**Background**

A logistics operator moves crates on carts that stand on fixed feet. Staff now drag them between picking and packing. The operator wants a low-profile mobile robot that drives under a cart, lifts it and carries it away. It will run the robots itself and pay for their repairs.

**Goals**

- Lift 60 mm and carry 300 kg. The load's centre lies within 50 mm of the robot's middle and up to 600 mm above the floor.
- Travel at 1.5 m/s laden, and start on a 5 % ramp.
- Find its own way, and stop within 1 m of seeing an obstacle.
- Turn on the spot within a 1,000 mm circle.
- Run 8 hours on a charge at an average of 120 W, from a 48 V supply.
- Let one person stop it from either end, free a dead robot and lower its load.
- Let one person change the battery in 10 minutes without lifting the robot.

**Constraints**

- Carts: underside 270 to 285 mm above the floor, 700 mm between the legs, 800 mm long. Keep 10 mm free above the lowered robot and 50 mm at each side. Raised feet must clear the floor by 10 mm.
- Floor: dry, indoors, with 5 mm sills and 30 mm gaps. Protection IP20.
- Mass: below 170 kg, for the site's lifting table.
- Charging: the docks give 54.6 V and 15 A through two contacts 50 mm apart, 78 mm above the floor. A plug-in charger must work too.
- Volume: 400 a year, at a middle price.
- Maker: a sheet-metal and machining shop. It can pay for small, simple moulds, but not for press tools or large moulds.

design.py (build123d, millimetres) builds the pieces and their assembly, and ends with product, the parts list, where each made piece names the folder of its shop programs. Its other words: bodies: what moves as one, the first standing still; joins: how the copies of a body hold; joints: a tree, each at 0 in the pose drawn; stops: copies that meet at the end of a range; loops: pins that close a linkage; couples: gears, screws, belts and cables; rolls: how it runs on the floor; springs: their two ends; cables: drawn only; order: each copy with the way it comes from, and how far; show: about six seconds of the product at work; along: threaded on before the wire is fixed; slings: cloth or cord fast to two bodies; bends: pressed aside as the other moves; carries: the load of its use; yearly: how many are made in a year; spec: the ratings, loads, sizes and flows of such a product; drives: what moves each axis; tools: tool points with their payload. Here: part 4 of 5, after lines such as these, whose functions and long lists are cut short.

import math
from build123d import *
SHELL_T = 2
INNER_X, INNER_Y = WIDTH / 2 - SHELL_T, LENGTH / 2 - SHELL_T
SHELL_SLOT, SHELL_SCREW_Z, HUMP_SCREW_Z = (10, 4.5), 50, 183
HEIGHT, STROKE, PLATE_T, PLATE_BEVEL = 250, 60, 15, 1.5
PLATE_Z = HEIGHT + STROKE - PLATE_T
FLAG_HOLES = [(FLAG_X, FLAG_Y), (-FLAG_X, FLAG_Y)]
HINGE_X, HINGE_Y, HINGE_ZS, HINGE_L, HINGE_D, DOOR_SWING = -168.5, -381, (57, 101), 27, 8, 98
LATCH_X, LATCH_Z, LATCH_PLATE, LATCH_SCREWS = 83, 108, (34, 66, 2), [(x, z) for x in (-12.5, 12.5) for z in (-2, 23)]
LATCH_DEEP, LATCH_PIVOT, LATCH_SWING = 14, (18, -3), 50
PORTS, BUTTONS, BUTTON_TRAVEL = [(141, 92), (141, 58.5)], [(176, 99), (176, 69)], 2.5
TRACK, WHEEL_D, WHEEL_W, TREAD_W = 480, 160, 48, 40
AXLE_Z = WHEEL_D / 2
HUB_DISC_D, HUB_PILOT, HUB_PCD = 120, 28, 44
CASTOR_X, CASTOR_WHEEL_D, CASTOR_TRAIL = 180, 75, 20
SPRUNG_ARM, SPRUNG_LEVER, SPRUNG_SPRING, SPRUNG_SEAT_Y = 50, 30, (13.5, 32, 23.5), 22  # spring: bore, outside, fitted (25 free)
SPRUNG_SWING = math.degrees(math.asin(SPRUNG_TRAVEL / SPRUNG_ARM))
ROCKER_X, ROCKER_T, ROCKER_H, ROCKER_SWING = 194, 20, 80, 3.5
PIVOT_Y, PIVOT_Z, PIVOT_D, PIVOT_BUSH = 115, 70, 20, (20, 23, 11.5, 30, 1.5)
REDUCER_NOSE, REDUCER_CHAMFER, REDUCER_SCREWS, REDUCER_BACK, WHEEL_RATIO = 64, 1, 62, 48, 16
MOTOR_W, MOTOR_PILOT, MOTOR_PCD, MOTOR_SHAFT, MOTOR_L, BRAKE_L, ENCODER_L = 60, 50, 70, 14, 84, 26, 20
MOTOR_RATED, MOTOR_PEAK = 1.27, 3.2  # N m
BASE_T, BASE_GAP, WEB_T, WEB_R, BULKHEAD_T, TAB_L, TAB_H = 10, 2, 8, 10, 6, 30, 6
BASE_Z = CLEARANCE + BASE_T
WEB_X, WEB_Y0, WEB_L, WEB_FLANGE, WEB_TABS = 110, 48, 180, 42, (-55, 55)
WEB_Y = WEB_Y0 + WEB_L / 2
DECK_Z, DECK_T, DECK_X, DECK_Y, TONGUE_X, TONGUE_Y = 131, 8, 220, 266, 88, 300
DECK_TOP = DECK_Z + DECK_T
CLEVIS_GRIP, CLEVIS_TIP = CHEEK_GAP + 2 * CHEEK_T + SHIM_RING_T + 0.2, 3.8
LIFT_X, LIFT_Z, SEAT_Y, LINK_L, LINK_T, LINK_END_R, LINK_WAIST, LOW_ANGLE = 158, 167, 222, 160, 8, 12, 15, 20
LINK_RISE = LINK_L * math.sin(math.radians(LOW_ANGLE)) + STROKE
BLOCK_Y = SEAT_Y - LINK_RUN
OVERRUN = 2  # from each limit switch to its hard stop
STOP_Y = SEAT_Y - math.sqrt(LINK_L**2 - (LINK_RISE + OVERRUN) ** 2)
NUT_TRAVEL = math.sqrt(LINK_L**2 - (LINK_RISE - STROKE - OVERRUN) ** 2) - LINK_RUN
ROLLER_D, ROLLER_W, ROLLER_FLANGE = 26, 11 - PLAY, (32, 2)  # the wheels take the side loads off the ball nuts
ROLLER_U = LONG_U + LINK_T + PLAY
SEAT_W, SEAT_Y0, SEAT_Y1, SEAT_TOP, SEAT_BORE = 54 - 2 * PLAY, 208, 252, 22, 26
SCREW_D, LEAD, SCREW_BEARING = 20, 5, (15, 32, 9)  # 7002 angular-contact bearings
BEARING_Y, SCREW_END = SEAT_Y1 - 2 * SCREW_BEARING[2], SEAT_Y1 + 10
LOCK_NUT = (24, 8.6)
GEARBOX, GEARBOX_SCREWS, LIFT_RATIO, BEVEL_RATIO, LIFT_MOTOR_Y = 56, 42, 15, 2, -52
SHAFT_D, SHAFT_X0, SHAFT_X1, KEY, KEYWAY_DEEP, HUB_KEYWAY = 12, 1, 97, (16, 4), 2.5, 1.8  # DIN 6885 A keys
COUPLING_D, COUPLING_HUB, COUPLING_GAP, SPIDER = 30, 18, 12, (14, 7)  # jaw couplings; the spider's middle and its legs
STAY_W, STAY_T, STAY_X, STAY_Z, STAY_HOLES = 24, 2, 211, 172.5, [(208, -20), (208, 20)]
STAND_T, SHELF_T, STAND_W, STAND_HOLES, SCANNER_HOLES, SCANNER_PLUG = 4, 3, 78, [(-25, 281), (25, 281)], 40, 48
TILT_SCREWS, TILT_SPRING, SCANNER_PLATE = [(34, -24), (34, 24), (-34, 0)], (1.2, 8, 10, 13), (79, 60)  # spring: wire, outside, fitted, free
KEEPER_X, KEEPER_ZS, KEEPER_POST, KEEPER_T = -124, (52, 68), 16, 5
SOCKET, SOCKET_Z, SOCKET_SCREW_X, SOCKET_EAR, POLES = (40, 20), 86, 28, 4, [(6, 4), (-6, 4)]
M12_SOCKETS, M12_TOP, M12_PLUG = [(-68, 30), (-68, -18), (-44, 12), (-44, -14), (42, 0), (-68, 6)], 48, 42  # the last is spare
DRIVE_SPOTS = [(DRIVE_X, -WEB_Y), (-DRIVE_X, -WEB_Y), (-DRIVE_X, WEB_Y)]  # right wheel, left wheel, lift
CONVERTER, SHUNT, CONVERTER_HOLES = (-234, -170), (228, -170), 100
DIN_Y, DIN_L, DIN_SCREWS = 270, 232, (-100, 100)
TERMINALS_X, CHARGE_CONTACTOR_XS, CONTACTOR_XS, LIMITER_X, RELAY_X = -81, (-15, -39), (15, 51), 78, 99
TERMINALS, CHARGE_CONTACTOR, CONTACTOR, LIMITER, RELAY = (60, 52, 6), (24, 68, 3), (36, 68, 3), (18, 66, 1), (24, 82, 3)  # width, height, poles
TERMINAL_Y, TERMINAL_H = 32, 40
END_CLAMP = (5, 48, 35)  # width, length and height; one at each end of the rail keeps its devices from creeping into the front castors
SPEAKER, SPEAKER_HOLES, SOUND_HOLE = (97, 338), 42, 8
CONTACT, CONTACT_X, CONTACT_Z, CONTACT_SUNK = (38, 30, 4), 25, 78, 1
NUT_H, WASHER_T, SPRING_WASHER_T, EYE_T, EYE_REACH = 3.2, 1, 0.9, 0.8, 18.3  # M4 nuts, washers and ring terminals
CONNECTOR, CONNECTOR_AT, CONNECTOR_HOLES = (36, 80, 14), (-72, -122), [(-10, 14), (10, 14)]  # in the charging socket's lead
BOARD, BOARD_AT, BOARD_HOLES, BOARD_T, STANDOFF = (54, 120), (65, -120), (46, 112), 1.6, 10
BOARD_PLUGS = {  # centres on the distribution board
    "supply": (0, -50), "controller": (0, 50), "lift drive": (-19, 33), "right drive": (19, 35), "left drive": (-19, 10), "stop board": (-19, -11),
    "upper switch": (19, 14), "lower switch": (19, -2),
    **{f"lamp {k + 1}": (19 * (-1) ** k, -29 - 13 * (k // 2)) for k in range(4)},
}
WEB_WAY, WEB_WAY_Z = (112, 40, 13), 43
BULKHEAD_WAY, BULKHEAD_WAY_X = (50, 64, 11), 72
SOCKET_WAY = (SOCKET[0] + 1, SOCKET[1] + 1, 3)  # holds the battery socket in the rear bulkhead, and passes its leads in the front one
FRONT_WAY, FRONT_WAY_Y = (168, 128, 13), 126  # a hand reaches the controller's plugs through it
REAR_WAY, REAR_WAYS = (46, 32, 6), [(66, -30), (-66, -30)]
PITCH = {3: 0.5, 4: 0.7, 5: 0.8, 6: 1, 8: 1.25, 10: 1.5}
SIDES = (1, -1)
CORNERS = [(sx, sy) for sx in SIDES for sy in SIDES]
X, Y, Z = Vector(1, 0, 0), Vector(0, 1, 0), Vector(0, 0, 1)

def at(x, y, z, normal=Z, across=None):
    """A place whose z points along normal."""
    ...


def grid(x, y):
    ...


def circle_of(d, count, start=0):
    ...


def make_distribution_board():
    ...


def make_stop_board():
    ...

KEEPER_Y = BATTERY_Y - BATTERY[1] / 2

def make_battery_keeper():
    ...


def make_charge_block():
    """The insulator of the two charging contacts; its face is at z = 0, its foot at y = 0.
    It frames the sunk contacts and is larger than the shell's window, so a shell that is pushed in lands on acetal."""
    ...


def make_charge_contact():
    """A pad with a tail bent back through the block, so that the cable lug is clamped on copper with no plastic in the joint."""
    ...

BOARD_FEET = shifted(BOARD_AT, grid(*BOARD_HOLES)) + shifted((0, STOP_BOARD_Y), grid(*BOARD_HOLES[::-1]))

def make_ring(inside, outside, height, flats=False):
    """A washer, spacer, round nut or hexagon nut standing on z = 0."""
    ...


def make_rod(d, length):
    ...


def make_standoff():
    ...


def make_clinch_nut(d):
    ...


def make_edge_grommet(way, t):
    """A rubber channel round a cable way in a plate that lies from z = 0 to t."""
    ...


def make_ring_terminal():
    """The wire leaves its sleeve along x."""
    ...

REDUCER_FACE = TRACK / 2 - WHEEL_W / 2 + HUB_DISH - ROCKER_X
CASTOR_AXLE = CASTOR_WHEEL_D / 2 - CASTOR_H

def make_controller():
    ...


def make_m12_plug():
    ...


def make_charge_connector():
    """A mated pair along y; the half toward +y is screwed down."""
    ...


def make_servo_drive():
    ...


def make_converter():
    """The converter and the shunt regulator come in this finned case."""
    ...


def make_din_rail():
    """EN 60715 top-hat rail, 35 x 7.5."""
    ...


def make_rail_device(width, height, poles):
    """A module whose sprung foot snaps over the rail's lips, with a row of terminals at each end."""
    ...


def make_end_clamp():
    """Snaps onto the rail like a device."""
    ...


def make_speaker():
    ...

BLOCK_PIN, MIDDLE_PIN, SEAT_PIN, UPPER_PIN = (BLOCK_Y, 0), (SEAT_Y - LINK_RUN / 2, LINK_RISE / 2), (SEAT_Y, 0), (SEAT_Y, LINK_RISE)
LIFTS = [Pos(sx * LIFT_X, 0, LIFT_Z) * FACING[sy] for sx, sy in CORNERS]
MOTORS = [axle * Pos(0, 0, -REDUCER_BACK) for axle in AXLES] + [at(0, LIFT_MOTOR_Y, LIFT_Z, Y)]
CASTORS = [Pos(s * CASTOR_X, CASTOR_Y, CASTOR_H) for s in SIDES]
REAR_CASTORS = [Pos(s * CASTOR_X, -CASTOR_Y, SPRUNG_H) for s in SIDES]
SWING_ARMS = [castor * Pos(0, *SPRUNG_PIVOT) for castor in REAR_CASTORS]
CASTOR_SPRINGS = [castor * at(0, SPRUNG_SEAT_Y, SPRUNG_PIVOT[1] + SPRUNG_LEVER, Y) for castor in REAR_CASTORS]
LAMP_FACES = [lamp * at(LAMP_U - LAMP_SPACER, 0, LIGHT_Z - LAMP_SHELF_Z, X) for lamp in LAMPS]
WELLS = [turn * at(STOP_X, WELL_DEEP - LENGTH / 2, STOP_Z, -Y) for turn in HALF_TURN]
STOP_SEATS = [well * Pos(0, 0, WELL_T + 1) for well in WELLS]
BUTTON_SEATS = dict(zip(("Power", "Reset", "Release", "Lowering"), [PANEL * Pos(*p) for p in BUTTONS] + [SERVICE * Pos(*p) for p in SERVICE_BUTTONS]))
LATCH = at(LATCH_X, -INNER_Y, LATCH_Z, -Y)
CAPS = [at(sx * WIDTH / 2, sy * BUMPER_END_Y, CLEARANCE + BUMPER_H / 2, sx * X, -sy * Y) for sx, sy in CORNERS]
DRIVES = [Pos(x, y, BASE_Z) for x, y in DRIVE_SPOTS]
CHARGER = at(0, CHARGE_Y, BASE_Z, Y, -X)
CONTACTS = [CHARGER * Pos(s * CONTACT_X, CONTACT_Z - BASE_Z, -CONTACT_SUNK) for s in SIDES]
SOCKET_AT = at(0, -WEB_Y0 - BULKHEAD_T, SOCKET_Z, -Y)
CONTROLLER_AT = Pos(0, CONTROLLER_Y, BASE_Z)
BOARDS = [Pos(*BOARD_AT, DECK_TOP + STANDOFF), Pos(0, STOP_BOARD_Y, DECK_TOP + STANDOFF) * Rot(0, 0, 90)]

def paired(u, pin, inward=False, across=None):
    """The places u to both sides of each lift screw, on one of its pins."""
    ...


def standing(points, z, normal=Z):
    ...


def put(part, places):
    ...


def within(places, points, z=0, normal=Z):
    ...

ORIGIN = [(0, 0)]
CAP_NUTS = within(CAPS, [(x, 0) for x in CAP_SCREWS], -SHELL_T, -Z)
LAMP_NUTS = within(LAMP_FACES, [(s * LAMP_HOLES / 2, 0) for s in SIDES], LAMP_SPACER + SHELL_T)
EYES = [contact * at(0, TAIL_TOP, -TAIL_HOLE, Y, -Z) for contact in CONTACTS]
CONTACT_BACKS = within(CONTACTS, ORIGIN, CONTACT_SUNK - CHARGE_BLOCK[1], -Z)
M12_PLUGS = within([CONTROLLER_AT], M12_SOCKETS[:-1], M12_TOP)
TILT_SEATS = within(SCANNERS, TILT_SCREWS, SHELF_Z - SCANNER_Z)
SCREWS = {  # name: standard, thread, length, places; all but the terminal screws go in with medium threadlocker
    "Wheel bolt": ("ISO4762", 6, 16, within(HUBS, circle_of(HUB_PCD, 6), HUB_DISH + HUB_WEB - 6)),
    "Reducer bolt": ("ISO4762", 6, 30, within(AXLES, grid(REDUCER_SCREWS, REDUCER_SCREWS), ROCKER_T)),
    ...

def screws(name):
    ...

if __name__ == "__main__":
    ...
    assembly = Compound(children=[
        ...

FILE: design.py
        *put(make_rod(6, 38), within([SOCKET_AT], POLES, -BULKHEAD_T)),  # Battery socket pin
        at(KEEPER_X, KEEPER_Y, 0, -Y) * make_battery_keeper(),  # Battery keeper-1
        CHARGER * make_charge_block(),  # Charge block-1
        *put(make_charge_contact(), CONTACTS),  # Charge contact
        *put(make_ring(4.3, 12, WASHER_T), CONTACT_BACKS),  # Contact washer
        *put(make_ring(4, 7, NUT_H, flats=True), within(CONTACT_BACKS, ORIGIN, WASHER_T) + within(EYES, ORIGIN, -CONTACT[2], -Z)),  # Contact nut
        *put(make_ring_terminal(), EYES),  # Ring terminal
        *put(make_ring(4.1, 7.6, SPRING_WASHER_T), within(EYES, ORIGIN, EYE_T)),  # Spring washer
        Pos(*CONNECTOR_AT, DECK_TOP) * make_charge_connector(),  # Charge connector-1
        CONTROLLER_AT * make_controller(),  # Controller-1
        *put(make_m12_plug(), M12_PLUGS),  # Controller plug
        *put(make_servo_drive(), DRIVES),  # Servo drive
        Pos(*CONVERTER, BASE_Z) * make_converter(),  # Converter-1
        Pos(*SHUNT, BASE_Z) * make_converter(),  # Shunt regulator-1
        Pos(0, DIN_Y, BASE_Z) * make_din_rail(),  # Mounting rail-1
        Pos(TERMINALS_X, DIN_Y, BASE_Z) * make_rail_device(*TERMINALS),  # Terminal block-1
        *put(make_rail_device(*CONTACTOR), standing([(x, DIN_Y) for x in CONTACTOR_XS], BASE_Z)),  # Contactor
        *put(make_rail_device(*CHARGE_CONTACTOR), standing([(x, DIN_Y) for x in CHARGE_CONTACTOR_XS], BASE_Z)),  # Charge contactor
        Pos(LIMITER_X, DIN_Y, BASE_Z) * make_rail_device(*LIMITER),  # Inrush limiter-1
        Pos(RELAY_X, DIN_Y, BASE_Z) * make_rail_device(*RELAY),  # Safety relay-1
        *put(make_end_clamp(), standing([(s * (DIN_L - END_CLAMP[0]) / 2, DIN_Y) for s in SIDES], BASE_Z)),  # End clamp
        Pos(*SPEAKER, BASE_Z) * make_speaker(),  # Speaker-1
        *put(make_standoff(), standing(BOARD_FEET, DECK_TOP)),  # Standoff
        BOARDS[0] * make_distribution_board(),  # Distribution board-1
        BOARDS[1] * make_stop_board(),  # Stop board-1
        *put(make_edge_grommet(WEB_WAY, WEB_T), [at(sx * WEB_X, sy * WEB_Y, BASE_Z + WEB_WAY_Z, sx * X) for sx, sy in CORNERS]),  # Web grommet
        *put(make_edge_grommet(BULKHEAD_WAY, BULKHEAD_T), [at(sx * BULKHEAD_WAY_X, sy * WEB_Y0, SOCKET_Z, sy * Y) for sx, sy in CORNERS]),  # Bulkhead grommet
        at(0, WEB_Y0, SOCKET_Z, Y) * make_edge_grommet(SOCKET_WAY, BULKHEAD_T),  # Middle grommet-1
        Pos(0, FRONT_WAY_Y, DECK_Z) * make_edge_grommet(FRONT_WAY, DECK_T),  # Front deck grommet-1
        *put(make_edge_grommet(REAR_WAY, DECK_T), standing(REAR_WAYS, DECK_Z)),  # Rear deck grommet
        *put(make_clinch_nut(3), CAP_NUTS + LAMP_NUTS),  # Clinch nut
        *put(make_clinch_nut(4), [at(s * (INNER_X - STAY_T), 0, HUMP_SCREW_Z, -s * X) for s in SIDES]),  # Stay nut
        *put(make_clinch_nut(6), standing(FLAG_HOLES, PLATE_Z - SHELL_T, -Z)),  # Flag nut
        *screws("Wheel bolt"),  # Wheel bolt
        *screws("Reducer bolt"),  # Reducer bolt
        *screws("Motor screw"),  # Motor screw
        *screws("Castor bolt"),  # Castor bolt
        *screws("Rocker bolt"),  # Rocker bolt
        *screws("Deck screw"),  # Deck screw
        *screws("Seat screw"),  # Seat screw
        *screws("Post screw"),  # Post screw
        *screws("Track screw"),  # Track screw
        *screws("Gearbox screw"),  # Gearbox screw
        *screws("Ball nut screw"),  # Ball nut screw
        *screws("Bearing cap screw"),  # Bearing cap screw
        *screws("Plate screw"),  # Plate screw
        *screws("Skirt frame screw"),  # Skirt frame screw
        *screws("Skirt clamp screw"),  # Skirt clamp screw
        *screws("Cover screw"),  # Cover screw
        *screws("Shell screw"),  # Shell screw
        *screws("Bumper cap screw"),  # Bumper cap screw
        *screws("Latch screw"),  # Latch screw
        *screws("Lamp screw"),  # Lamp screw
        *screws("Flag screw"),  # Flag screw
        *screws("Switch screw"),  # Switch screw
        *screws("Bracket screw"),  # Bracket screw
        *screws("Stand screw"),  # Stand screw
        *screws("Levelling screw"),  # Levelling screw
        *screws("Tilt screw"),  # Tilt screw
        *screws("Scanner screw"),  # Scanner screw
        *screws("Board screw"),  # Board screw
        *screws("Connector screw"),  # Connector screw
        *screws("Unit screw"),  # Unit screw
        *screws("Rail screw"),  # Rail screw
        *screws("Guard screw"),  # Guard screw
        *screws("Speaker screw"),  # Speaker screw
        *screws("Battery rail screw"),  # Battery rail screw
        *screws("Socket screw"),  # Socket screw
        *screws("Keeper screw"),  # Keeper screw
        *screws("Fuse block screw"),  # Fuse block screw
        *screws("Charge block screw"),  # Charge block screw
        *screws("Contact screw"),  # Contact screw
        *screws("Terminal screw"),  # Terminal screw
    ])


# ---------------------------------------------------------------- Product

def of(name, *numbers):
    return [f"{name}-{n}" for n in numbers]


def run(name, first, last=None):
    """Copies 1 to first, or first to last."""
    return of(name, *(range(first, last + 1) if last else range(1, first + 1)))


def batch(name, size, k):
    """The k-th batch, counted from 1."""
    return run(name, size * (k - 1) + 1, size * k)


def every(name):
    return run(name, len(SCREWS[name][3]))


def made(material, finish):
    return {"material": material, "finish": finish}


def bought(name, finish, grams, material="steel", threads=()):
    return {"bought": name, "finish": finish, "grams": grams, "material": material, **({"threads": list(threads)} if threads else {})}


def thread(d, start, end, male=False, pitch=None):
    return {"male": male, "d": d, "pitch": pitch or PITCH[d], "from": list(start), "to": list(end)}


def holes(d, points, z0, z1):
    return [thread(d, (x, y, z0), (x, y, z1)) for x, y in points]


def axial(d, pitch, z0, z1, male=False):
    return [thread(d, (0, 0, z0), (0, 0, z1), male, pitch)]


STEEL, SHEET, ALUMINIUM, ACETAL, PIN_STEEL = "mild steel S235", "steel DC01", "aluminium 6061-T6", "acetal (POM)", "case-hardening steel 16MnCr5"
BODY_COAT, FRAME_COAT = "#3a3a40 paint", "#26272b paint"
SERVO = "brushless servo motor 48 V 400 W, 60 mm, 1.27 N m, 3000 rpm, with 2500-line encoder and 24 V 8 W spring brake, 2 N m, for stops of 400 J"
PLANETARY = "planetary gearbox 16:1, two stages, flange output on taper roller bearings, lip seal"
HYPOID = "right-angle hypoid gearbox 15:1, size 56, hollow output 12, foot with two dowel holes 5 H7"
BEVEL_BOX = "spiral bevel gearbox 2:1, size 56, hollow output 12, foot with two dowel holes 5 H7"
JAW_COUPLING = "jaw coupling 30 x 48, keyed bores 12, spider 98 Shore A, 12.5 N m, for 0.17 of offset and 1 deg"
RIGHT_HAND, LEFT_HAND = (f"ball screw and nut 20 x 5, {hand} hand, thread 200 long, 15.2 kN" for hand in ("right", "left"))
CASTOR = "low swivel castor, top plate 92 x 68, 75 x 30 polyurethane, 150 kg"
SPRUNG_CASTOR = "sprung swivel castor, top plate 92 x 68, 75 x 38 polyurethane, 250 kg, travel 10 at 120 N/mm from 300 N"
STOP = "twist-release emergency stop for a 22 mm hole, ribbed 40 mm head, three NC contacts 24 V 3 A"
BUTTON_KINDS = {  # what each button is, and its cap
    "Power": ("lit, latching, green", "#b8f5c8 plastic"), "Reset": ("lit, momentary, blue", "#5060ff plastic"),
    "Release": ("momentary, one NO and two NC contacts", "yellow plastic"), "Lowering": ("momentary", "white plastic"),
}
BEARING = "angular contact ball bearing 7002, 15 x 32 x 9"
HINGE = "weld-on steel stop hinge 27 x 40"
BLIND_MATE = "blind-mate battery socket with a floating insert, 2 x 75 A and 6 signal pins"
BLADE_FUSES = "panel fuse block, two ways on one feed, 30 A, with blade fuses of 5 A and 20 A for 80 V DC"
LEVER_LATCH = "flush lever latch 34 x 66, sprung, with finger pocket and push-button catch"
NAVIGATOR = "navigation laser scanner 24 V 5 W, 270 deg, 30 m, Ethernet, with switching outputs for field clear and ready"
DETECTOR = "obstacle laser scanner 24 V 3.6 W, 270 deg, 10 m, Ethernet, with switching outputs for field clear and ready"
MOTOR_HOLES = circle_of(MOTOR_PCD, 4, 45)
SCANNER_THREADS = holes(3, [(s * SCANNER_HOLES / 2, 0) for s in SIDES], 0, 7)
PANEL_THREAD = axial(22, 1, -14, -0.5, True)
M12_THREADS = [thread(12, (x, y, M12_TOP), (x, y, M12_TOP - 9), pitch=1) for x, y in M12_SOCKETS]

PIECES = {
    **{name: made(STEEL, FRAME_COAT) for name in ("Base plate", "Web", "Bulkhead", "Castor bridge", "Cheek", "Shell lug", "Keeper post", "Service panel")},
    **{name: made(STEEL, "zinc steel") for name in ("Castor pad", "Lift beam", "Bearing cap", "Battery keeper", "Stop post")},
    **{name: made("structural steel S355", "blackened steel") for name in ("Long link", "Short link")},
    **{name: made("steel C45", "blackened steel") for name in ("Nut block", "Lower seat", "Cross shaft", "Guide track")},
    **{name: made(PIN_STEEL, "ground steel") for name in ("Pivot pin", "Middle pin", "Upper pin")},
    **{
        name: made(SHEET, BODY_COAT)
        for name in ("Shell", "Door", "Door stop", "Stop well", "Lamp bracket", "Aerial shelf", "Shoulder ledge", "Cover ring", "Right cover wall", "Left cover wall")
    },
    **{name: made(SHEET, "black paint") for name in ("Skirt clamp", "Scanner bracket", "Scanner plate", "Wheel guard")},
    **{name: made(STEEL, "black paint") for name in ("Skirt frame", "Scanner stand")},
    **{name: made(SHEET, "zinc steel") for name in ("Switch bracket", "Switch strip", "Switch flag", "Hump stay", "Nut shim", "Shell shim")},
    **{name: made("FR4", "green") for name in ("Lamp board", "Distribution board", "Stop board")},
    "Cover post": made(ALUMINIUM, "aluminium"),
    "Tilt spring": made("stainless steel 304", "stainless steel"),
    "Lift deck": made("structural steel S355", "zinc steel"),
    "Rocker arm": made("structural steel S355", FRAME_COAT),
    "Limit pin": made("steel C45", "blackened steel"),
    "Wheel hub": made("steel C45", "#2c2e33 paint"),
    "Tyre": made("TPU", "#1e1f24 rubber"),
    "Guide wheel": made("cast iron", "cast iron"),
    "Battery rail": made(ACETAL, "white plastic"),
    "Top plate": made(ALUMINIUM, "#4a4b50 paint"),  # a coarse, anti-slip powder under the rubber strips; the hardest stop asks a friction of 0.18 of a full cart
    "Shoulder": made("ABS", BODY_COAT),
    "Badge": made("aluminium 5052-H32", "#44464e paint"),
    "Bumper cap": made("ABS", "black plastic"),
    "Lens": made("acrylic", "#20d8ff plastic"),
    "Charge block": made(ACETAL, "black plastic"),
    "Charge contact": made("copper", "nickel"),
}
for piece_name, piece in PIECES.items():
    piece["folder"] = piece_name.lower().replace(" ", "_")
PIECES.update({name: {"bought": f"{standard} M{d}x{length}"} for name, (standard, d, length, _) in SCREWS.items()})
for piece_name in ("Wheel bolt", "Shell screw", "Plate screw", "Flag screw", "Latch screw", "Terminal screw"):
    PIECES[piece_name]["finish"] = "zinc steel"
for piece_name, (kind, cap_finish) in BUTTON_KINDS.items():
    button = f"push button for a 16 mm hole, {kind}, 24 V 3 A, with plug"
    PIECES[f"{piece_name} button body"] = bought(button, "stainless steel", 12, "stainless steel", axial(16, 1, -15, -0.5, True))
    PIECES[f"{piece_name} button cap"] = bought(button, cap_finish, 0.4, "pc")
PIECES.update({
    "Motor stator": bought(SERVO, "black paint", 850, "aluminium"),
    "Motor rotor": bought(SERVO, "bright steel", 380),
    "Motor brake": bought(SERVO, "grey steel", 480),
    "Motor encoder": bought(SERVO, "black plastic", 90, "pa6"),
    "Wheel reducer": bought(
        PLANETARY, "grey steel", 1900, threads=holes(6, grid(REDUCER_SCREWS, REDUCER_SCREWS), 0, -12) + holes(5, MOTOR_HOLES, -REDUCER_BACK, 12 - REDUCER_BACK),
    ),
    "Wheel reducer output": bought(PLANETARY, "bright steel", 800, threads=holes(6, circle_of(HUB_PCD, 6), REDUCER_FACE, REDUCER_FACE - 9.4)),
    "Wheel reducer input": bought(PLANETARY, "bright steel", 100),
    "Lift reducer": bought(HYPOID, "grey paint", 900, "aluminium", [thread(5, (x, LIFT_MOTOR_Y, z), (x, LIFT_MOTOR_Y + 12, z)) for x, z in MOTOR_HOLES]),
    "Lift reducer input": bought(HYPOID, "bright steel", 100),
    "Lift reducer output": bought(HYPOID, "bright steel", 160),
    "Bevel reducer": bought(BEVEL_BOX, "grey paint", 700, "aluminium"),
    "Bevel reducer input": bought(BEVEL_BOX, "bright steel", 40),
    "Bevel reducer output": bought(BEVEL_BOX, "bright steel", 160),
    "Coupling hub": bought(
        JAW_COUPLING, "aluminium", 32, "aluminium", [thread(5, *[(0, d / 2, (COUPLING_GAP + COUPLING_HUB) / 2) for d in (COUPLING_D, SHAFT_D)])],
    ),
    "Coupling spider": bought(JAW_COUPLING, "red plastic", 4, "TPU"),
    "Front ball screw": bought(RIGHT_HAND, "bright steel", 540, "bearing steel", axial(15, 1, SEAT_Y1 - 1, SCREW_END, True)),
    "Rear ball screw": bought(LEFT_HAND, "bright steel", 540, "bearing steel", axial(15, 1, SEAT_Y1 - 1, SCREW_END, True)),
    "Front ball nut": bought(RIGHT_HAND, "grey steel", 338, "bearing steel"),
    "Rear ball nut": bought(LEFT_HAND, "grey steel", 338, "bearing steel"),
    "Screw bearing outer ring": bought(BEARING, "bright steel", 18, "bearing steel"),
    "Screw bearing inner ring": bought(BEARING, "bright steel", 12, "bearing steel"),
    "Lock nut": bought("self-locking slotted nut GUK M15 x 1, nylon insert", "zinc steel", 14, threads=axial(15, 1, 0, LOCK_NUT[1])),
    "Block pin": bought("shoulder screw 12 x 20, M10, ISO 7379, 12.9", "blackened steel", 40, "alloy steel 12.9", axial(10, 1.5, -3, -16, True)),
    "Seat pin": bought("shoulder screw 12 x 10, M10, ISO 7379, 12.9", "blackened steel", 31, "alloy steel 12.9", axial(10, 1.5, -3, -16, True)),
    "Link bolt": bought("hexagon flange bolt DIN 6921 M5 x 12, 8.8", "zinc steel", 4, threads=axial(5, 0.8, 0, -12, True)),
    "Link bush": bought("flanged composite bush 12 x 14 x 9, flange 20", "tin-plated steel", 4, "mild steel strip with sintered bronze and PTFE lining"),
    "Rocker bush": bought("flanged composite bush 20 x 23 x 11.5, flange 30", "tin-plated steel", 12, "mild steel strip with sintered bronze and PTFE lining"),
    "Shim ring": bought("shim ring DIN 988 12 x 18 x 1", "bright steel", 1),
    "Pivot shim ring": bought("shim ring DIN 988 20 x 28 x 1", "bright steel", 2.4),
    "Circlip": bought("shaft circlip DIN 471 12 x 1, groove 11.5 x 1.1", "blackened spring steel", 0.5, "spring steel"),
    "Pivot circlip": bought("shaft circlip DIN 471 20 x 1.2, groove 19 x 1.3", "blackened spring steel", 1.3, "spring steel"),
    "Key": bought("parallel key DIN6885 A 4 x 4 x 16, steel C45", "bright steel", 1.9, "steel C45"),
    "Set screw": {"bought": "ISO4026 M5x8"},
    "Dowel": {"bought": "ISO2338 5x12"},
    "Diamond pin": bought("diamond locating pin, hardened and ground, head 5 e7 x 6, press shank 6 x 7", "ground steel", 2, "hardened tool steel"),
    "Contact nut": {"bought": "ISO4032 M4"},
    "Contact washer": bought("large washer ISO7093 M4, 12 x 1", "zinc steel", 0.8),
    "Spring washer": bought("spring lock washer M4, DIN 127 B, 4.1 x 7.6 x 0.9", "zinc steel", 0.2, "spring steel"),
    "Clinch nut": {"bought": "CLINCH M3"},
    "Stay nut": {"bought": "CLINCH M4"},
    "Flag nut": {"bought": "CLINCH M6"},
    "Ring terminal": bought("insulated cable lug with an eye for M4, 2.5 mm2, 27 A", "tin", 0.8, "copper, tinned"),
    **{
        f"{name} grommet": bought(f"edge grommet strip for {t} mm plate, cut to line {w} x {h}", "black rubber", round((w + h) * (t + 5) / 400), "rubber EPDM")
        for name, (w, h, _), t in (
            ("Web", WEB_WAY, WEB_T), ("Bulkhead", BULKHEAD_WAY, BULKHEAD_T), ("Middle", SOCKET_WAY, BULKHEAD_T), ("Front deck", FRONT_WAY, DECK_T),
            ("Rear deck", REAR_WAY, DECK_T),
        )
    },
    "Rocker buffer": bought("rubber stop buffer 30 x 20, 350 N/mm, with one stud M8 x 8", "black rubber", 30, "rubber NR", axial(8, 1.25, 0, -8, True)),
    "Skirt": bought("folded machine bellows 512 x 560, coated polyester cloth, stroke 70, with two flanges", "black fabric", 300, "fabric"),
    "Shoulder tape": bought("double-sided acrylic foam tape 2 mm, cut 30 x 18", "grey foam", 0.8, "foam"),
    "Grip strip": bought("rubber strip 30 x 3, 65 Shore A, cut 700 long", "black rubber", 72, "rubber NR"),
    "Castor plate": bought(CASTOR, "zinc steel", 320),
    "Castor fork": bought(CASTOR, "zinc steel", 270),
    "Castor wheel": bought(CASTOR, "#303238 rubber", 420, "polyurethane on steel"),
    "Rear castor plate": bought(SPRUNG_CASTOR, "zinc steel", 320),
    "Rear castor fork": bought(SPRUNG_CASTOR, "zinc steel", 440),
    "Rear castor arm": bought(SPRUNG_CASTOR, "zinc steel", 230),
    "Rear castor spring": bought(SPRUNG_CASTOR, "#c8781e rubber", 20, "polyurethane rubber"),
    "Rear castor wheel": bought(SPRUNG_CASTOR, "#303238 rubber", 530, "polyurethane on steel"),
    "Limit switch": bought("slotted optical switch 24 V, 5 mm gap, NPN, on while its beam is clear", "black plastic", 4, "pbt"),
    "Bumper": bought("safety edge switch strip 17 x 16, self-adhesive, NO contact with 8k2 end resistor, two-core lead", "black rubber", 150, "rubber EPDM"),
    "Lamp spacer": bought("spacer sleeve 3.2 x 6 x 6, nylon", "white plastic", 0.2, "pa6"),
    "Standoff": bought("hexagon standoff M3 x 10, male and female", "brass", 2, "brass", axial(3, 0.5, 0, -6, True) + axial(3, 0.5, STANDOFF, 3)),
    "Hinge fixed leaf": bought(HINGE, BODY_COAT, 12, STEEL),
    "Hinge moving leaf": bought(HINGE, BODY_COAT, 9, STEEL),
    "Latch case": bought(LEVER_LATCH, "black plastic", 30, "pa6", holes(3, LATCH_SCREWS, 0, -8)),
    "Latch lever": bought(LEVER_LATCH, "chrome", 26, "zinc"),
    "Latch plate": bought(LEVER_LATCH, "black plastic", 5, "pa6"),
    "Stop collar": bought("yellow guard collar 58 mm for a 22 mm stop button", "#d8b820 plastic", 15, "pa6"),
    "Stop button body": bought(STOP, "black plastic", 14, "pa6", axial(22, 1.5, -13, -0.5, True)),
    "Stop button head": bought(STOP, "red plastic", 14, "pa6"),
    "Stop button nut": bought(STOP, "grey plastic", 4, "pa6", axial(22, 1.5, 0, 6)),
    "Stop button contacts": bought(STOP, "grey plastic", 28, "pa6"),
    "Charging socket": bought("panel socket M22, 2 poles 60 V 25 A and 2 pilot pins, with rubber cap", "black plastic", 25, "pa6", PANEL_THREAD),
    "Network socket": bought("panel socket M22, RJ45, with rubber cap and moulded-on lead", "black plastic", 20, "pa6", PANEL_THREAD),
    "Rescue socket": bought("panel socket M22, 2 poles, 24 V 5 A, with rubber cap", "black plastic", 20, "pa6", PANEL_THREAD),
    "Charge connector": bought("keyed cable connector pair, 2 poles 60 V 50 A and 2 pilot pins", "grey plastic", 60, "pc"),
    "Controller plug": bought("circular cable plug M12, straight, coded for its socket", "black plastic", 15, "pa6", axial(12, 1, 0, -7, True)),
    "Socket nut": bought("round nut M22 x 1", "black plastic", 3, "pa6", axial(22, 1, 0, 5)),
    "Button nut": bought("panel nut M16 x 1", "bright steel", 2, "brass", axial(16, 1, 0, 3)),
    "Aerial": bought("dual-band Wi-Fi rod aerial 110 mm, bulkhead mount", "black plastic", 15, "tpe", axial(6, 0.75, -9, -0.5, True)),
    "Aerial nut": bought("panel nut M6 x 0.75", "brass", 0.6, "brass", axial(6, 0.75, 0, 2)),
    "Front scanner base": bought(NAVIGATOR, "#c8cacc paint", 170, "aluminium", SCANNER_THREADS),
    "Front scanner head": bought(NAVIGATOR, "#101012 plastic", 50, "pc"),
    "Front scanner window": bought(NAVIGATOR, "#2a5fd0 plastic", 0.4, "pc"),
    "Rear scanner base": bought(DETECTOR, "#c8cacc paint", 95, "aluminium", SCANNER_THREADS),
    "Rear scanner head": bought(DETECTOR, "#101012 plastic", 35, "pc"),
    "Rear scanner window": bought(DETECTOR, "#2a5fd0 plastic", 0.4, "pc"),
    "Battery": bought("lithium iron phosphate battery 48 V 20 Ah, 60 A, in a steel case with a recessed handle, with protection board, thermistor and CAN", "#2a4f8f paint", 12000),
    "Battery socket": bought(BLIND_MATE, "black plastic", 50, "pbt"),
    "Battery socket pin": bought(BLIND_MATE, "silver", 10, "copper"),
    "Controller": bought("robot controller 24 V 25 W with inertial sensor, watchdog output, CAN, Ethernet and Wi-Fi", "#8c9096 paint", 1100, "aluminium", M12_THREADS),
    "Servo drive": bought(
        "servo drive 48 V, 12 A rated, 36 A peak, CANopen, with safe torque off, limit and jog inputs and a brake output on its own supply", "black paint", 390,
        "aluminium",
    ),
    "Shunt regulator": bought("shunt regulator 58 V with braking resistor 3.3 ohm, 1 kW for 2 s", "aluminium", 260, "aluminium"),
    "Converter": bought("DC/DC converter 48 V to 24 V, 150 W", "aluminium", 280, "aluminium"),
    "Mounting rail": bought("top-hat rail EN 60715 35 x 7.5, 232 long", "zinc steel", 70),
    "End clamp": bought("snap-on end clamp with a steel claw for top-hat rail EN 60715 35, 5 wide", "grey plastic", 7, "pa6"),
    "Fuse holder": bought("panel fuse holder M22 with a 10 x 38 DC fuse, 32 A", "black plastic", 45, "pbt", PANEL_THREAD),
    "Fuse block": bought(BLADE_FUSES, "black plastic", 18, "pbt"),
    "Charging fuse": bought(BLADE_FUSES, "yellow plastic", 1.5, "pa6"),
    "Converter fuse": bought(BLADE_FUSES, "#c8a070 plastic", 1.5, "pa6"),
    "Terminal block": bought("three-level rail terminal block, 6 ways, 80 A", "grey plastic", 120, "pa6"),
    "Contactor": bought("rail contactor 63 A at 48 V DC, 24 V coil, mirror contact", "#d5d7d8 plastic", 240, "pa6"),
    "Charge contactor": bought("rail contactor, 2 poles, 25 A at 60 V DC, 24 V coil, mirror contact", "#d5d7d8 plastic", 150, "pa6"),
    "Inrush limiter": bought("rail inrush limiter 60 V DC 63 A: 10 ohm, bridged once the load is charged", "white plastic", 110, "pa6"),
    "Safety relay": bought(
        "configurable safety relay 24 V, two-channel inputs for stop buttons, edges and scanners, watchdog and reset inputs, four safety outputs 2 A",
        "yellow plastic", 190, "pa6",
    ),
    "Speaker": bought("closed-back loudspeaker, front flange 52 square, 8 ohm 5 W, with plug", "black paint", 110),
})

SIDE_NAMES = dict(zip(SIDES, ("right", "left")))
CORNER_NAMES = [f"{SIDE_NAMES[sx]} {'front' if sy > 0 else 'rear'}" for sx, sy in CORNERS]
BALL_SCREWS, BALL_NUTS = ([f"{end} ball {part}-{k}" for k in (1, 2) for end in ("Front", "Rear")] for part in ("screw", "nut"))
MOTOR_PARTS = [[f"Motor {part}-{k}" for part in ("stator", "brake", "encoder")] for k in (1, 2, 3)]
RAIL_DEVICES = ["Terminal block-1", *run("Charge contactor", 2), *run("Contactor", 2), "Inrush limiter-1", "Safety relay-1", *run("End clamp", 2)]


def hinge(name, on, moves, point, axis, **more):
    return {"name": name, "type": "hinge", "on": on, "moves": moves, "at": list(point), "axis": list(axis), **more}


def slide(name, on, moves, point, axis, travel, **more):
    return {**hinge(name, on, moves, point, axis, range=travel, **more), "type": "slide"}


def link_bushes(link, short=False):
    return of("Link bush", link + 16 * short, link + 16 * short + 8)


bodies = {
    "frame": ["Base plate-1"],
    "plate": [
        "Top plate-1", "Skirt frame-1", "Switch flag-1", *run("Flag nut", 2), *run("Lift beam", 2), *run("Upper pin", 4), *run("Circlip", 8),
        *every("Plate screw"), *every("Skirt frame screw"), *every("Flag screw"), *run("Grip strip", 2),
    ],  # TIG
    "cross shaft": [
        "Lift reducer output-1", *run("Cross shaft", 2), *run("Coupling hub", 4), *run("Coupling spider", 2), *run("Set screw", 4), *run("Key", 6),
        *run("Bevel reducer input", 2),
    ],  # TIG
    "lift rotor": ["Motor rotor-3", "Lift reducer input-1"],
    "door": ["Door-1", "Latch case-1", "Latch plate-1", *run("Hinge moving leaf", 2), *every("Latch screw")],
    "latch": ["Latch lever-1"],
    "rear stop button": ["Stop button head-1"],
    "front stop button": ["Stop button head-2"],
    **{f"{name.lower()} button": [f"{name} button cap-1"] for name in BUTTON_SEATS},
}
joints = [
    slide("lift", "frame", "plate", (0, 0, LIFT_Z + LINK_RISE), Z, [-STROKE - OVERRUN, OVERRUN]),
    hinge("cross shaft", "frame", "cross shaft", (0, 0, LIFT_Z), X),
    hinge("lift rotor", "frame", "lift rotor", (0, LIFT_MOTOR_Y, LIFT_Z), Y),
    hinge("latch", "door", "latch", (LATCH * Pos(0, *LATCH_PIVOT)).position, -X, range=[0, LATCH_SWING], holds_by=["Latch lever-1", "Latch case-1"]),
    hinge("door", "frame", "door", (HINGE_X, HINGE_Y, HINGE_ZS[0] + HINGE_L / 2), -Z, range=[0, DOOR_SWING], after={"latch": LATCH_SWING}),
    *[
        slide(name, "frame", name, seat.position, s * Y, [0, 5], holds_by=[f"Stop button head-{k}", f"Stop button body-{k}"])
        for k, s, name, seat in zip((1, 2), SIDES, ("rear stop button", "front stop button"), STOP_SEATS)
    ],  # TIG
    *[
        slide(f"{name.lower()} button", "frame", f"{name.lower()} button", seat.position, Y, [0, BUTTON_TRAVEL], holds_by=[f"{name} button cap-1", f"{name} button body-1"])
        for name, seat in BUTTON_SEATS.items()
    ],  # TIG
]
stops = [
    {"joint": "lift", "at": -STROKE - OVERRUN, "between": ["Top plate-1", "Stop post-1"]},
    {"joint": "lift", "at": OVERRUN, "between": ["Guide wheel-1", "Guide track-1"]},
    {"joint": "door", "at": 0, "between": ["Door-1", "Door stop-1"]}, {"joint": "door", "at": DOOR_SWING, "between": ["Hinge moving leaf-1", "Shell-1"]},
]
loops, couples, drives, wheels = [], [], [], []
springs = [
    {"copy": f"Tilt spring-{k}", "from": ["frame", list(seat.position)], "to": ["frame", list(seat.position + Z * TILT_SPRING[2])]}
    for k, seat in enumerate(TILT_SEATS, 1)
]
joins = [
    *[
        [piece, "Base plate-1", "weld"]
        for piece in run("Web", 4) + run("Bulkhead", 2) + run("Castor bridge", 2) + run("Cheek", 4) + run("Shell lug", 12) + ["Keeper post-1", "Service panel-1"]
    ],  # MAG fillets
    *[[f"Bulkhead-{1 + k % 2}", f"Web-{k}", "weld"] for k in (1, 2, 3, 4)],
    *[
        [piece, "Shell-1", "weld"]
        for piece in run("Stop well", 2) + run("Lamp bracket", 4) + run("Aerial shelf", 2) + run("Shoulder ledge", 12) + run("Hinge fixed leaf", 2) + ["Door stop-1"]
    ],  # TIG
    *[[leaf, "Door-1", "weld"] for leaf in run("Hinge moving leaf", 2)],
    *[[wall, "Cover ring-1", "weld"] for wall in ("Right cover wall-1", "Left cover wall-1")],
    *[[piece, "Shell-1", "glue"] for piece in run("Lens", 4) + run("Badge", 2) + run("Bumper", 2)],  # polyurethane bead or foam tape
    *[[f"Shoulder tape-{k + 1}", piece, "glue"] for k in range(12) for piece in (f"Shoulder ledge-{k + 1}", f"Shoulder-{k // 6 + 1}")],
    *[[strip, "Top plate-1", "glue"] for strip in run("Grip strip", 2)],  # contact adhesive
    *[[device, "Mounting rail-1", "snap"] for device in RAIL_DEVICES],
    *[[fuse, "Fuse block-1", "press"] for fuse in ("Charging fuse-1", "Converter fuse-1")],  # by hand, into the block's sprung contacts
    *[[f"Clinch nut-{k}", sheet, "press"] for k, sheet in enumerate(["Shell-1"] * 8 + sorted(run("Lamp bracket", 4) * 2), 1)],
    *[[f"Stay nut-{k}", f"Hump stay-{k}", "press"] for k in (1, 2)],
    *[[nut, "Switch flag-1", "press"] for nut in run("Flag nut", 2)],
    *[[pin, "Lift deck-1", "press"] for pin in run("Dowel", 5, 7) + run("Diamond pin", 7)],
    *[[f"Dowel-{k}", f"Lower seat-{k}", "press"] for k in (1, 2, 3, 4)],
    *[[bush, f"{kind} link-{k}", "press"] for k in range(1, 9) for kind in ("Long", "Short") for bush in link_bushes(k, kind == "Short")],
]

# In service the wheel drives are limited to 25 N m, 1.4 m/s2 laden, and to 45 N m below 0.1 m/s, for a stalled wheel.
# The spring brakes give 1.8 m/s2. With the load's centre within 50 of the
# plate's and 600 above the floor, no castor lifts at 1.4 or 1.8 m/s2; past that the rocker buffers catch the frame. Backing away with the full
# 45 N m can reach 2.4 m/s2 and unload the rear castors, but for 0.04 s only. Steps are taken at 0.3 m/s or more.
for k, (s, side) in enumerate(SIDE_NAMES.items(), 1):
    rocker, wheel, rotor, screw = (f"{side} {part}" for part in ("rocker", "wheel", "rotor", "screws"))
    bodies[rocker] = [
        f"Rocker arm-{k}", f"Castor pad-{k}", f"Rocker buffer-{k}", f"Castor plate-{k}", f"Wheel reducer-{k}", *MOTOR_PARTS[k - 1], *batch("Castor bolt", 2, k),
        *batch("Rocker bush", 2, k), *batch("Rocker bolt", 2, k), *batch("Reducer bolt", 4, k), *batch("Motor screw", 4, k),
    ]
    bodies[wheel] = [f"Wheel hub-{k}", f"Tyre-{k}", f"Wheel reducer output-{k}", *batch("Wheel bolt", 6, k)]
    bodies[rotor] = [f"Motor rotor-{k}", f"Wheel reducer input-{k}"]
    bodies[screw] = [
        f"Bevel reducer output-{k}", f"Front ball screw-{k}", f"Rear ball screw-{k}", *batch("Key", 2, k + 3), *batch("Screw bearing inner ring", 4, k),
        *batch("Lock nut", 2, k),
    ]
    joints += [
        hinge(rocker, "frame", rocker, (s * (ROCKER_X + ROCKER_T / 2), PIVOT_Y, PIVOT_Z), X, range=[-ROCKER_SWING, ROCKER_SWING], holds_by="load"),
        hinge(wheel, rocker, wheel, (s * TRACK / 2, 0, AXLE_Z), -X),
        hinge(rotor, rocker, rotor, MOTORS[k - 1].position, -X),
        hinge(screw, "frame", screw, (s * LIFT_X, 0, LIFT_Z), -Y),
    ]
    stops += [{"joint": rocker, "at": e * ROCKER_SWING, "between": [f"Rocker arm-{k}", f"Limit pin-{k}"]} for e in SIDES]
    couples.append({"follows": rotor, "drive": wheel, "ratio": WHEEL_RATIO, "between": [f"Wheel reducer input-{k}", f"Wheel reducer output-{k}"], "unit": True})
    drives.append({
        "joint": wheel, "by": [f"Motor stator-{k}", f"Motor rotor-{k}"], "rated": round(MOTOR_RATED * WHEEL_RATIO * 0.94),
        "peak": round(MOTOR_PEAK * WHEEL_RATIO * 0.94), "speed": round(math.degrees(1500 / AXLE_Z)), "brake": True,
    })
    wheels.append([wheel, f"Tyre-{k}"])
    joins += [
        [f"Tyre-{k}", f"Wheel hub-{k}", "overmould"], [f"Pivot circlip-{k}", f"Pivot pin-{k}", "snap"], [f"Circlip-{8 + k}", f"Limit pin-{k}", "snap"],
        *[[bush, f"Rocker arm-{k}", "press"] for bush in batch("Rocker bush", 2, k)],
    ]

# With the payload 50 aft, 1.4 m/s2 and 5 mm under one rear castor, that castor bears 1370 N of its 2450, and the drive wheel beside it keeps 590 N
# for 320 N of pull. The centred payload sinks the rear castors by 3, which pitches the frame 0.4 degrees.
for k, (side, front, rear, pivot, seat) in enumerate(zip(SIDE_NAMES.values(), CASTORS, REAR_CASTORS, SWING_ARMS, CASTOR_SPRINGS), 1):
    fork, roller, rear_fork, arm, rear_roller = (f"{side} {part}" for part in ("front swivel", "front castor", "rear swivel", "rear swing arm", "rear castor"))
    bodies[fork], bodies[roller] = [f"Castor fork-{k}"], [f"Castor wheel-{k}"]
    bodies[rear_fork], bodies[arm], bodies[rear_roller] = [f"Rear castor fork-{k}", f"Rear castor spring-{k}"], [f"Rear castor arm-{k}"], [f"Rear castor wheel-{k}"]
    joints += [
        hinge(fork, f"{side} rocker", fork, front.position, Z),
        hinge(roller, fork, roller, front.position + Vector(0, -CASTOR_TRAIL, CASTOR_AXLE), -X),
        hinge(rear_fork, "frame", rear_fork, rear.position, Z),
        hinge(arm, rear_fork, arm, pivot.position, -X, range=[0, SPRUNG_SWING]),
        hinge(rear_roller, arm, rear_roller, pivot.position - Y * SPRUNG_ARM, -X),
    ]
    stops += [{"joint": arm, "at": angle, "between": [f"Rear castor arm-{k}", f"Rear castor fork-{k}"]} for angle in (0, SPRUNG_SWING)]
    springs.append({"copy": f"Rear castor spring-{k}", "from": [arm, list(seat.position)], "to": [rear_fork, list(seat.position + Y * SPRUNG_SPRING[2])]})
    wheels += [[roller, f"Castor wheel-{k}"], [rear_roller, f"Rear castor wheel-{k}"]]

for k, (name, (sx, sy), lift) in enumerate(zip(CORNER_NAMES, CORNERS, LIFTS), 1):
    block, long, short = (f"{name} {part}" for part in ("block", "long links", "short links"))
    block_pin, middle_pin, seat_pin, upper_pin = ((lift * Pos(0, *pin)).position for pin in (BLOCK_PIN, MIDDLE_PIN, SEAT_PIN, UPPER_PIN))
    pair = (2 * k - 1, 2 * k)
    bodies[block] = [f"Nut block-{k}", f"Nut shim-{k}", BALL_NUTS[k - 1], *batch("Ball nut screw", 4, k), *of("Block pin", *pair)]
    bodies[long] = [f"Middle pin-{k}", *of("Long link", *pair), *of("Link bolt", *pair), *link_bushes(pair[0]), *link_bushes(pair[1])]
    bodies[short] = [*of("Short link", *pair), *link_bushes(pair[0], True), *link_bushes(pair[1], True)]
    joints += [
        slide(block, "frame", block, block_pin, sy * Y, [-NUT_TRAVEL, STOP_Y - BLOCK_Y]),
        hinge(long, block, long, block_pin, X),
        hinge(short, "frame", short, seat_pin, X),
    ]
    loops += [{"between": [long, "plate"], "at": list(upper_pin), "axis": list(X)}, {"between": [short, long], "at": list(middle_pin), "axis": list(X)}]
    for n in pair:
        bodies[f"guide wheel {n}"] = [f"Guide wheel-{n}"]
        joints.append(hinge(f"guide wheel {n}", block, f"guide wheel {n}", paired(ROLLER_U + ROLLER_W / 2, BLOCK_PIN)[n - 1].position, X))
        joins.append([f"Circlip-{n}", f"Upper pin-{k}", "snap"])

# The motors drive these trains. Each is listed from its axis back to the motor, the lift's by way of one corner
couples += [
    {"follows": "right screws", "drive": "right front block", "ratio": 360 / LEAD, "between": [BALL_SCREWS[0], BALL_NUTS[0]], "unit": True},
    {"follows": "cross shaft", "drive": "right screws", "ratio": BEVEL_RATIO, "between": ["Bevel reducer input-1", "Bevel reducer output-1"], "unit": True},
    {"follows": "lift rotor", "drive": "cross shaft", "ratio": LIFT_RATIO, "between": ["Lift reducer input-1", "Lift reducer output-1"], "unit": True},
    {"follows": "left screws", "drive": "cross shaft", "ratio": 1 / BEVEL_RATIO, "between": ["Bevel reducer output-2", "Bevel reducer input-2"], "unit": True},
    *[
        {"follows": f"{name} block", "drive": f"{name.split()[0]} screws", "ratio": LEAD / 360, "between": [nut, screw], "unit": True}
        for name, nut, screw in list(zip(CORNER_NAMES, BALL_NUTS, BALL_SCREWS))[1:]
    ],  # TIG
]
LIFT_GAIN = LIFT_RATIO * BEVEL_RATIO * 2 * math.pi / (LEAD / 1000) * math.tan(math.radians(LOW_ANGLE)) * 0.6  # N at the lowered plate for each N m of the motor
# Its servo drive limits the lift motor to 0.8 N m, twice what the payload asks, and halts it at either limit switch.
# Should that fail, the posts stop the plate below, and above it the guide wheels reach the roots of their tracks with 2.3 kN each.
drives.append({
    "joint": "lift", "by": ["Motor stator-3", "Motor rotor-3"], "rated": round(MOTOR_RATED * LIFT_GAIN, -3), "peak": round(MOTOR_PEAK * LIFT_GAIN, -3),
    "speed": 12, "brake": True,
})


def step(copies, way=Z, travel=None):
    """Copies that come from one side."""
    return {"put": [copies] if isinstance(copies, str) else list(copies), "from": [round(v, 6) for v in way], **({"travel": travel} if travel else {})}


def path(copies, *moves):
    """Copies that leave their place by these straight moves."""
    return {"put": copies, "path": [list(move) for move in moves]}


def drive_in(name, copies=None):
    """Screws, each along its own axis."""
    ways = {}
    for copy, place in zip(every(name), SCREWS[name][3]):
        if copies is None or copy in copies:
            ways.setdefault(tuple(round(v, 6) + 0 for v in Plane(place).z_dir), []).append(copy)
    return [step(batch_of_screws, way, SCREWS[name][2] + 2) for way, batch_of_screws in ways.items()]


def group(name, first, *steps):
    return {"group": name, "steps": [{"put": [first] if isinstance(first, str) else first}, *steps]}


def out(place):
    return Plane(place).z_dir


def button_parts(*names):
    return [f"{name} button {part}-1" for name in names for part in ("body", "cap")]


order = [
    {"put": ["Base plate-1"]}, step(run("Cheek", 4) + run("Web", 4) + run("Castor bridge", 2) + run("Shell lug", 12) + ["Keeper post-1"], Z, 110),
    step(run("Bulkhead", 2) + ["Service panel-1"], Z, 110),
    step(["Rescue socket-1", "Fuse holder-1", *button_parts("Release", "Lowering")], -Y, 55),
    path(["Socket nut-4"], Y * 42, Z * 40), step(["Socket nut-3", *run("Button nut", 3, 4)], Y, 20),
    step(["Fuse block-1", "Charging fuse-1", "Converter fuse-1"], -Y, 30), *drive_in("Fuse block screw"),
]
order += [step(f"{plate} grommet-{k}", way, 10) for k, (sx, sy) in enumerate(CORNERS, 1) for plate, way in (("Web", -sx * X), ("Bulkhead", sy * Y))]
order += [
    step(run("Battery rail", 2), Z, 110), *drive_in("Battery rail screw"), step(["Battery socket-1", *run("Battery socket pin", 2)], -Y, 30),
    *drive_in("Socket screw"), step("Middle grommet-1", Y, 10),
]

for k, (x, y) in enumerate(DRIVE_SPOTS, 1):  # the drives slide in under the flanges of the webs
    order += [path([f"Servo drive-{k}"], math.copysign(36, x) * X if y < 0 else Y * 162, Z * 110), step(batch("Unit screw", 2, k + 2), Z, 110)]

for k, s in enumerate(SIDES, 1):
    order += [
        group(
            f"rocker {k}", f"Rocker arm-{k}", *[step(bush, e * X, 15) for bush, e in zip(batch("Rocker bush", 2, k), SIDES)],
            step([f"Wheel reducer-{k}", f"Wheel reducer output-{k}", f"Wheel reducer input-{k}"], -s * X, 80), *drive_in("Reducer bolt", batch("Reducer bolt", 4, k)),
            step([*MOTOR_PARTS[k - 1], f"Motor rotor-{k}"], -s * X, 40), *drive_in("Motor screw", batch("Motor screw", 4, k)),
            step(f"Castor pad-{k}", -Z, 80), step([f"Castor {part}-{k}" for part in ("plate", "fork", "wheel")], -Z, 80),
            *drive_in("Rocker bolt", batch("Rocker bolt", 2, k)), *drive_in("Castor bolt", batch("Castor bolt", 2, k)), step(f"Rocker buffer-{k}", Z, 40),
        ),
        step(f"@rocker {k}", Z, 140),
        group(f"pivot pin {k}", f"Pivot pin-{k}", step(f"Pivot shim ring-{k}", -s * X, 55)), step(f"@pivot pin {k}", s * X, 90),
        group(f"limit pin {k}", f"Limit pin-{k}", step(f"Shim ring-{8 + k}", -s * X, 55)), step(f"@limit pin {k}", s * X, 90),
        path([f"Pivot circlip-{k}", f"Circlip-{8 + k}"], -s * CLEVIS_TIP * X, Z * 45),
        step([f"Rear castor {part}-{k}" for part in ("plate", "fork", "arm", "spring", "wheel")], -Z, 110), *drive_in("Castor bolt", batch("Castor bolt", 4, k + 1)),
        group(f"wheel {k}", f"Wheel hub-{k}", {"put": [f"Tyre-{k}"], "in_place": "poured"}),
        step(f"@wheel {k}", s * X, 70), *drive_in("Wheel bolt", batch("Wheel bolt", 6, k)),
    ]

order += [
    step(run("Wheel guard", 2), Z, 140), *drive_in("Guard screw"),
    step(["Controller-1", "Converter-1", "Shunt regulator-1", "Speaker-1"], Z, 110), *drive_in("Unit screw", run("Unit screw", 4) + run("Unit screw", 11, 14)),
    *drive_in("Speaker screw"), step("Mounting rail-1", Z, 110), *drive_in("Rail screw"), *[step(device, Z, 110) for device in RAIL_DEVICES],
    group(
        "charger", "Charge block-1", step(run("Charge contact", 2), Y, 45), *drive_in("Contact screw"), step(run("Contact washer", 2), -Y, 15),
        step(run("Contact nut", 2), -Y, 15), step(run("Ring terminal", 2), Z, 15), step(run("Spring washer", 2), Z, 15), *drive_in("Terminal screw"),
        step(run("Contact nut", 3, 4), -Z, 8),
    ),
    step("@charger", Z, 110), *drive_in("Charge block screw"),
]

lift_steps = [
    step(["Front deck grommet-1", *run("Rear deck grommet", 2)], Z, 12),
    group(
        "lift motor", ["Lift reducer-1", "Lift reducer input-1", "Lift reducer output-1"], step([*MOTOR_PARTS[2], "Motor rotor-3"], -Y, 40),
        *drive_in("Motor screw", batch("Motor screw", 4, 3)),
    ),
    step("Dowel-5", Z, 20), step("Diamond pin-5", -Z, 20), step("@lift motor", Z, 110), *drive_in("Gearbox screw", batch("Gearbox screw", 4, 1)),
]
for k, s in enumerate(SIDES, 1):
    keys = batch("Key", 3, k)
    lift_steps += [
        group(f"shaft {k}", f"Cross shaft-{k}", step(keys[:2], Z, 10), step([*batch("Coupling hub", 2, k), f"Coupling spider-{k}"], s * X, 40)),
        step(f"@shaft {k}", s * X, 230),
        group(f"bevel {k}", [f"Bevel reducer-{k}", f"Bevel reducer input-{k}", f"Bevel reducer output-{k}"], step(keys[2], Z, 10)), step(f"@bevel {k}", s * X, 120),
        step([f"Dowel-{k + 5}", f"Diamond pin-{k + 5}"], -Z, 20), *drive_in("Gearbox screw", batch("Gearbox screw", 4, k + 1)),
        *[step(screw, e * s * Y, 12) for screw, e in zip(batch("Set screw", 2, k), SIDES)],
    ]
for k, (sx, sy) in enumerate(CORNERS, 1):
    pair, ends = (2 * k - 1, 2 * k), [e * sy * X for e in SIDES]
    lift_steps += [
        *[group(f"short link {n}", f"Short link-{n}", step(link_bushes(n, True)[0], -way, 12), step(link_bushes(n, True)[1], way, 12)) for n, way in zip(pair, ends)],
        *[group(f"long link {n}", f"Long link-{n}", step(link_bushes(n), -way, 12)) for n, way in zip(pair, ends)],
        group(  # the link bolts are tightened once the upper pin has lined the long links up
            f"linkage {k}", f"Middle pin-{k}", *[step(f"@{kind} link {n}", way, 25) for kind in ("short", "long") for n, way in zip(pair, ends)],
            *[step(f"Link bolt-{n}", way, 14) for n, way in zip(pair, ends)],
        ),
        *[group(f"roller {n}", f"Block pin-{n}", step(f"Guide wheel-{n}", -way, 40)) for n, way in zip(pair, ends)],
        group(
            f"screw {k}", [BALL_SCREWS[k - 1], BALL_NUTS[k - 1]], step(f"Key-{6 + k}", Z, 10), step(f"Nut block-{k}", sy * Y, 190),
            *drive_in("Ball nut screw", batch("Ball nut screw", 4, k)), step(f"Nut shim-{k}", Z, 50), step(f"@linkage {k}", Z, 100),
            *[step(f"@roller {n}", way, 28) for n, way in zip(pair, ends)],
        ),
        step(f"@screw {k}", sy * Y, 300), step(f"Lower seat-{k}", sy * Y, 60), step([f"Dowel-{k}", f"Diamond pin-{k}"], -Z, 20),
        *drive_in("Seat screw", batch("Seat screw", 4, k)),
        *[step([f"Screw bearing outer ring-{n}", f"Screw bearing inner ring-{n}"], sy * Y, 35) for n in pair],
        step(f"Lock nut-{k}", sy * Y, 15), step(f"Bearing cap-{k}", sy * Y, 15), *drive_in("Bearing cap screw", batch("Bearing cap screw", 4, k)),
    ]
    for n, way in zip(pair, ends):
        lift_steps += [
            group(f"pivot {n}", f"Seat pin-{n}", step(f"Shim ring-{n}", -way, 30)), step(f"@pivot {n}", way, 28), path([f"Guide track-{n}"], way * 20, Z * 160),
        ]
# The ball nuts' screws are tightened only now, at mid-stroke, with each block standing on its wheels in the tracks
lift_steps += [*drive_in("Track screw"), step(run("Lift beam", 2), Z, 50)]
for k, (sx, sy) in enumerate(CORNERS, 1):
    lift_steps += [step(f"Upper pin-{k}", sx * X, 110), *[step(f"Circlip-{2 * k - 1 + n}", e * sy * X, 10) for n, e in enumerate(SIDES)]]
lift_steps += [
    step(run("Stop post", 4) + run("Cover post", 4), Z, 20), *drive_in("Post screw"),
    group("switches", "Switch bracket-1", step(run("Switch strip", 2), -X, 10), step(run("Limit switch", 2), X, 20), *drive_in("Switch screw")),
    step("@switches", Z, 110),
    *[group(f"stay {k}", f"Hump stay-{k}", step(f"Stay nut-{k}", -s * X, 5)) for k, s in enumerate(SIDES, 1)], step("@stay 1", X, 60), step("@stay 2", -X, 60),
    step(run("Scanner stand", 2) + ["Charge connector-1"], Z, 110), *drive_in("Bracket screw"), *drive_in("Stand screw"), *drive_in("Connector screw"),
    step(run("Standoff", 8), Z, 20), step(["Distribution board-1", "Stop board-1"], Z, 100), *drive_in("Board screw"),
]
order += [  # the lift goes in and out whole, at any height, slung from eye bolts in its beams
    group("lift", "Lift deck-1", *lift_steps), step("@lift", Z, 40), step(every("Deck screw"), Z, 180),
]
for k, (s, end) in enumerate(zip(SIDES, ("Front", "Rear")), 1):
    order += [
        group(
            f"scanner plate {k}", f"Scanner plate-{k}", step([f"{end} scanner {part}-1" for part in ("base", "head", "window")], Z, 20),
            *drive_in("Scanner screw", batch("Scanner screw", 2, k)),
        ),
        group(
            f"scanner {k}", f"Scanner bracket-{k}", step(batch("Tilt spring", 3, k), Z, 60), step(f"@scanner plate {k}", s * Y, 70),
            *drive_in("Tilt screw", batch("Tilt screw", 3, k)),
        ),
        step(f"@scanner {k}", s * Y, 90),
    ]
order += [*drive_in("Levelling screw"), step("Battery-1", -Y, 330), step("Battery keeper-1", -Y, 30), *drive_in("Keeper screw")]

shell_steps = [
    *[step(batch("Clinch nut", 4, k), -s * X, 5) for k, s in enumerate(SIDES, 1)],
    *[group(f"lamp {k}", f"Lamp bracket-{k}", step(batch("Clinch nut", 2, 4 + k), out(face), 5)) for k, face in enumerate(LAMP_FACES, 1)],
    *[step(f"@lamp {k}", Z, 130) for k in (1, 2, 3, 4)],
    *[step(f"Stop well-{k}", out(well), 40) for k, well in enumerate(WELLS, 1)], step(run("Aerial shelf", 2) + run("Shoulder ledge", 12), Z, 130),
    step("Door stop-1", Y, 20),
    step("Door-1", -Y, 20), *[step([f"Hinge fixed leaf-{k}", f"Hinge moving leaf-{k}"], Y, 20) for k in (1, 2)],
    step(["Latch case-1", "Latch lever-1"], Y, 25), step("Latch plate-1", -Y, 15), *drive_in("Latch screw"),
]
for k, face in enumerate(LAMP_FACES, 1):
    shell_steps += [step(f"Lens-{k}", out(face), 20), step(batch("Lamp spacer", 2, k), -out(face), 15), step(f"Lamp board-{k}", -out(face), 10)]
shell_steps += drive_in("Lamp screw")
for k, well in enumerate(WELLS, 1):
    shell_steps += [
        step(f"Stop collar-{k}", out(well), 40), step([f"Stop button body-{k}", f"Stop button head-{k}"], out(well), 50),
        step(f"Stop button nut-{k}", -out(well), 20), step(f"Stop button contacts-{k}", -out(well), 20), step(f"Badge-{k}", SIDES[k - 1] * X, 10),
    ]
shell_steps += [
    step(["Charging socket-1", "Network socket-1", *button_parts("Power", "Reset")], -Y, 35),
    step(run("Socket nut", 2) + run("Button nut", 2), Y, 35),
    step(run("Aerial", 2), Z, 140), step(run("Aerial nut", 2), -Z, 15), step(run("Shoulder tape", 12), Z, 50), step(run("Shoulder", 2), Z, 50),
    *[step(f"Bumper-{k}", -s * Y, 110) for k, s in enumerate(SIDES, 1)], *[step(f"Bumper cap-{k}", out(cap), 20) for k, cap in enumerate(CAPS, 1)],
    *drive_in("Bumper cap screw"),
]
order += [  # the shell is wired on the bench, the bumpers' plugs crimped on inside it; its leads are then plugged in on the open deck
    group("shell", "Shell-1", *shell_steps), step("@shell", Z, 300), *drive_in("Shell screw"), step(run("Shell shim", 12), -Z, 32),
    step(run("Controller plug", 5), Z, 70),
    group("upper cover", "Cover ring-1", step(["Right cover wall-1", "Left cover wall-1"], -Z, 20)), step("@upper cover", Z, 140),
    group("skirt", "Skirt-1", step("Skirt clamp-1", Z, 90), step("Skirt frame-1", Z, 20)),  # the soft upper flange is stretched over them
    step("@skirt", Z, 100), *drive_in("Skirt clamp screw"), *drive_in("Cover screw"),
    group("flag", "Switch flag-1", step(run("Flag nut", 2), -Z, 5)),
    group("plate", "Top plate-1", step(run("Grip strip", 2), Z, 20), step("@flag", -Z, 20), *drive_in("Flag screw")),
    step("@plate", Z, 130), *drive_in("Plate screw"), *drive_in("Skirt frame screw"),
]


def port(place, x=0, y=0, z=0, way=Z):
    """Where a cable leaves a unit, and in which direction."""
    plane = Plane(place * at(x, y, z, way))
    return plane.origin, plane.z_dir


def terminal(x, device, pole, end):
    width, _, poles = device
    return port(Pos(x, DIN_Y, BASE_Z), width / poles * (pole - (poles + 1) / 2), end * TERMINAL_Y, TERMINAL_H - 3)


def controller_port(spot, z, along=0):
    return port(CONTROLLER_AT, spot[0] + along, spot[1], z)


def plug_port(k):
    return port(M12_PLUGS[k], 0, 0, M12_PLUG)


def board_port(name):
    return port(BOARDS[0], *BOARD_PLUGS[name], BOARD_T)
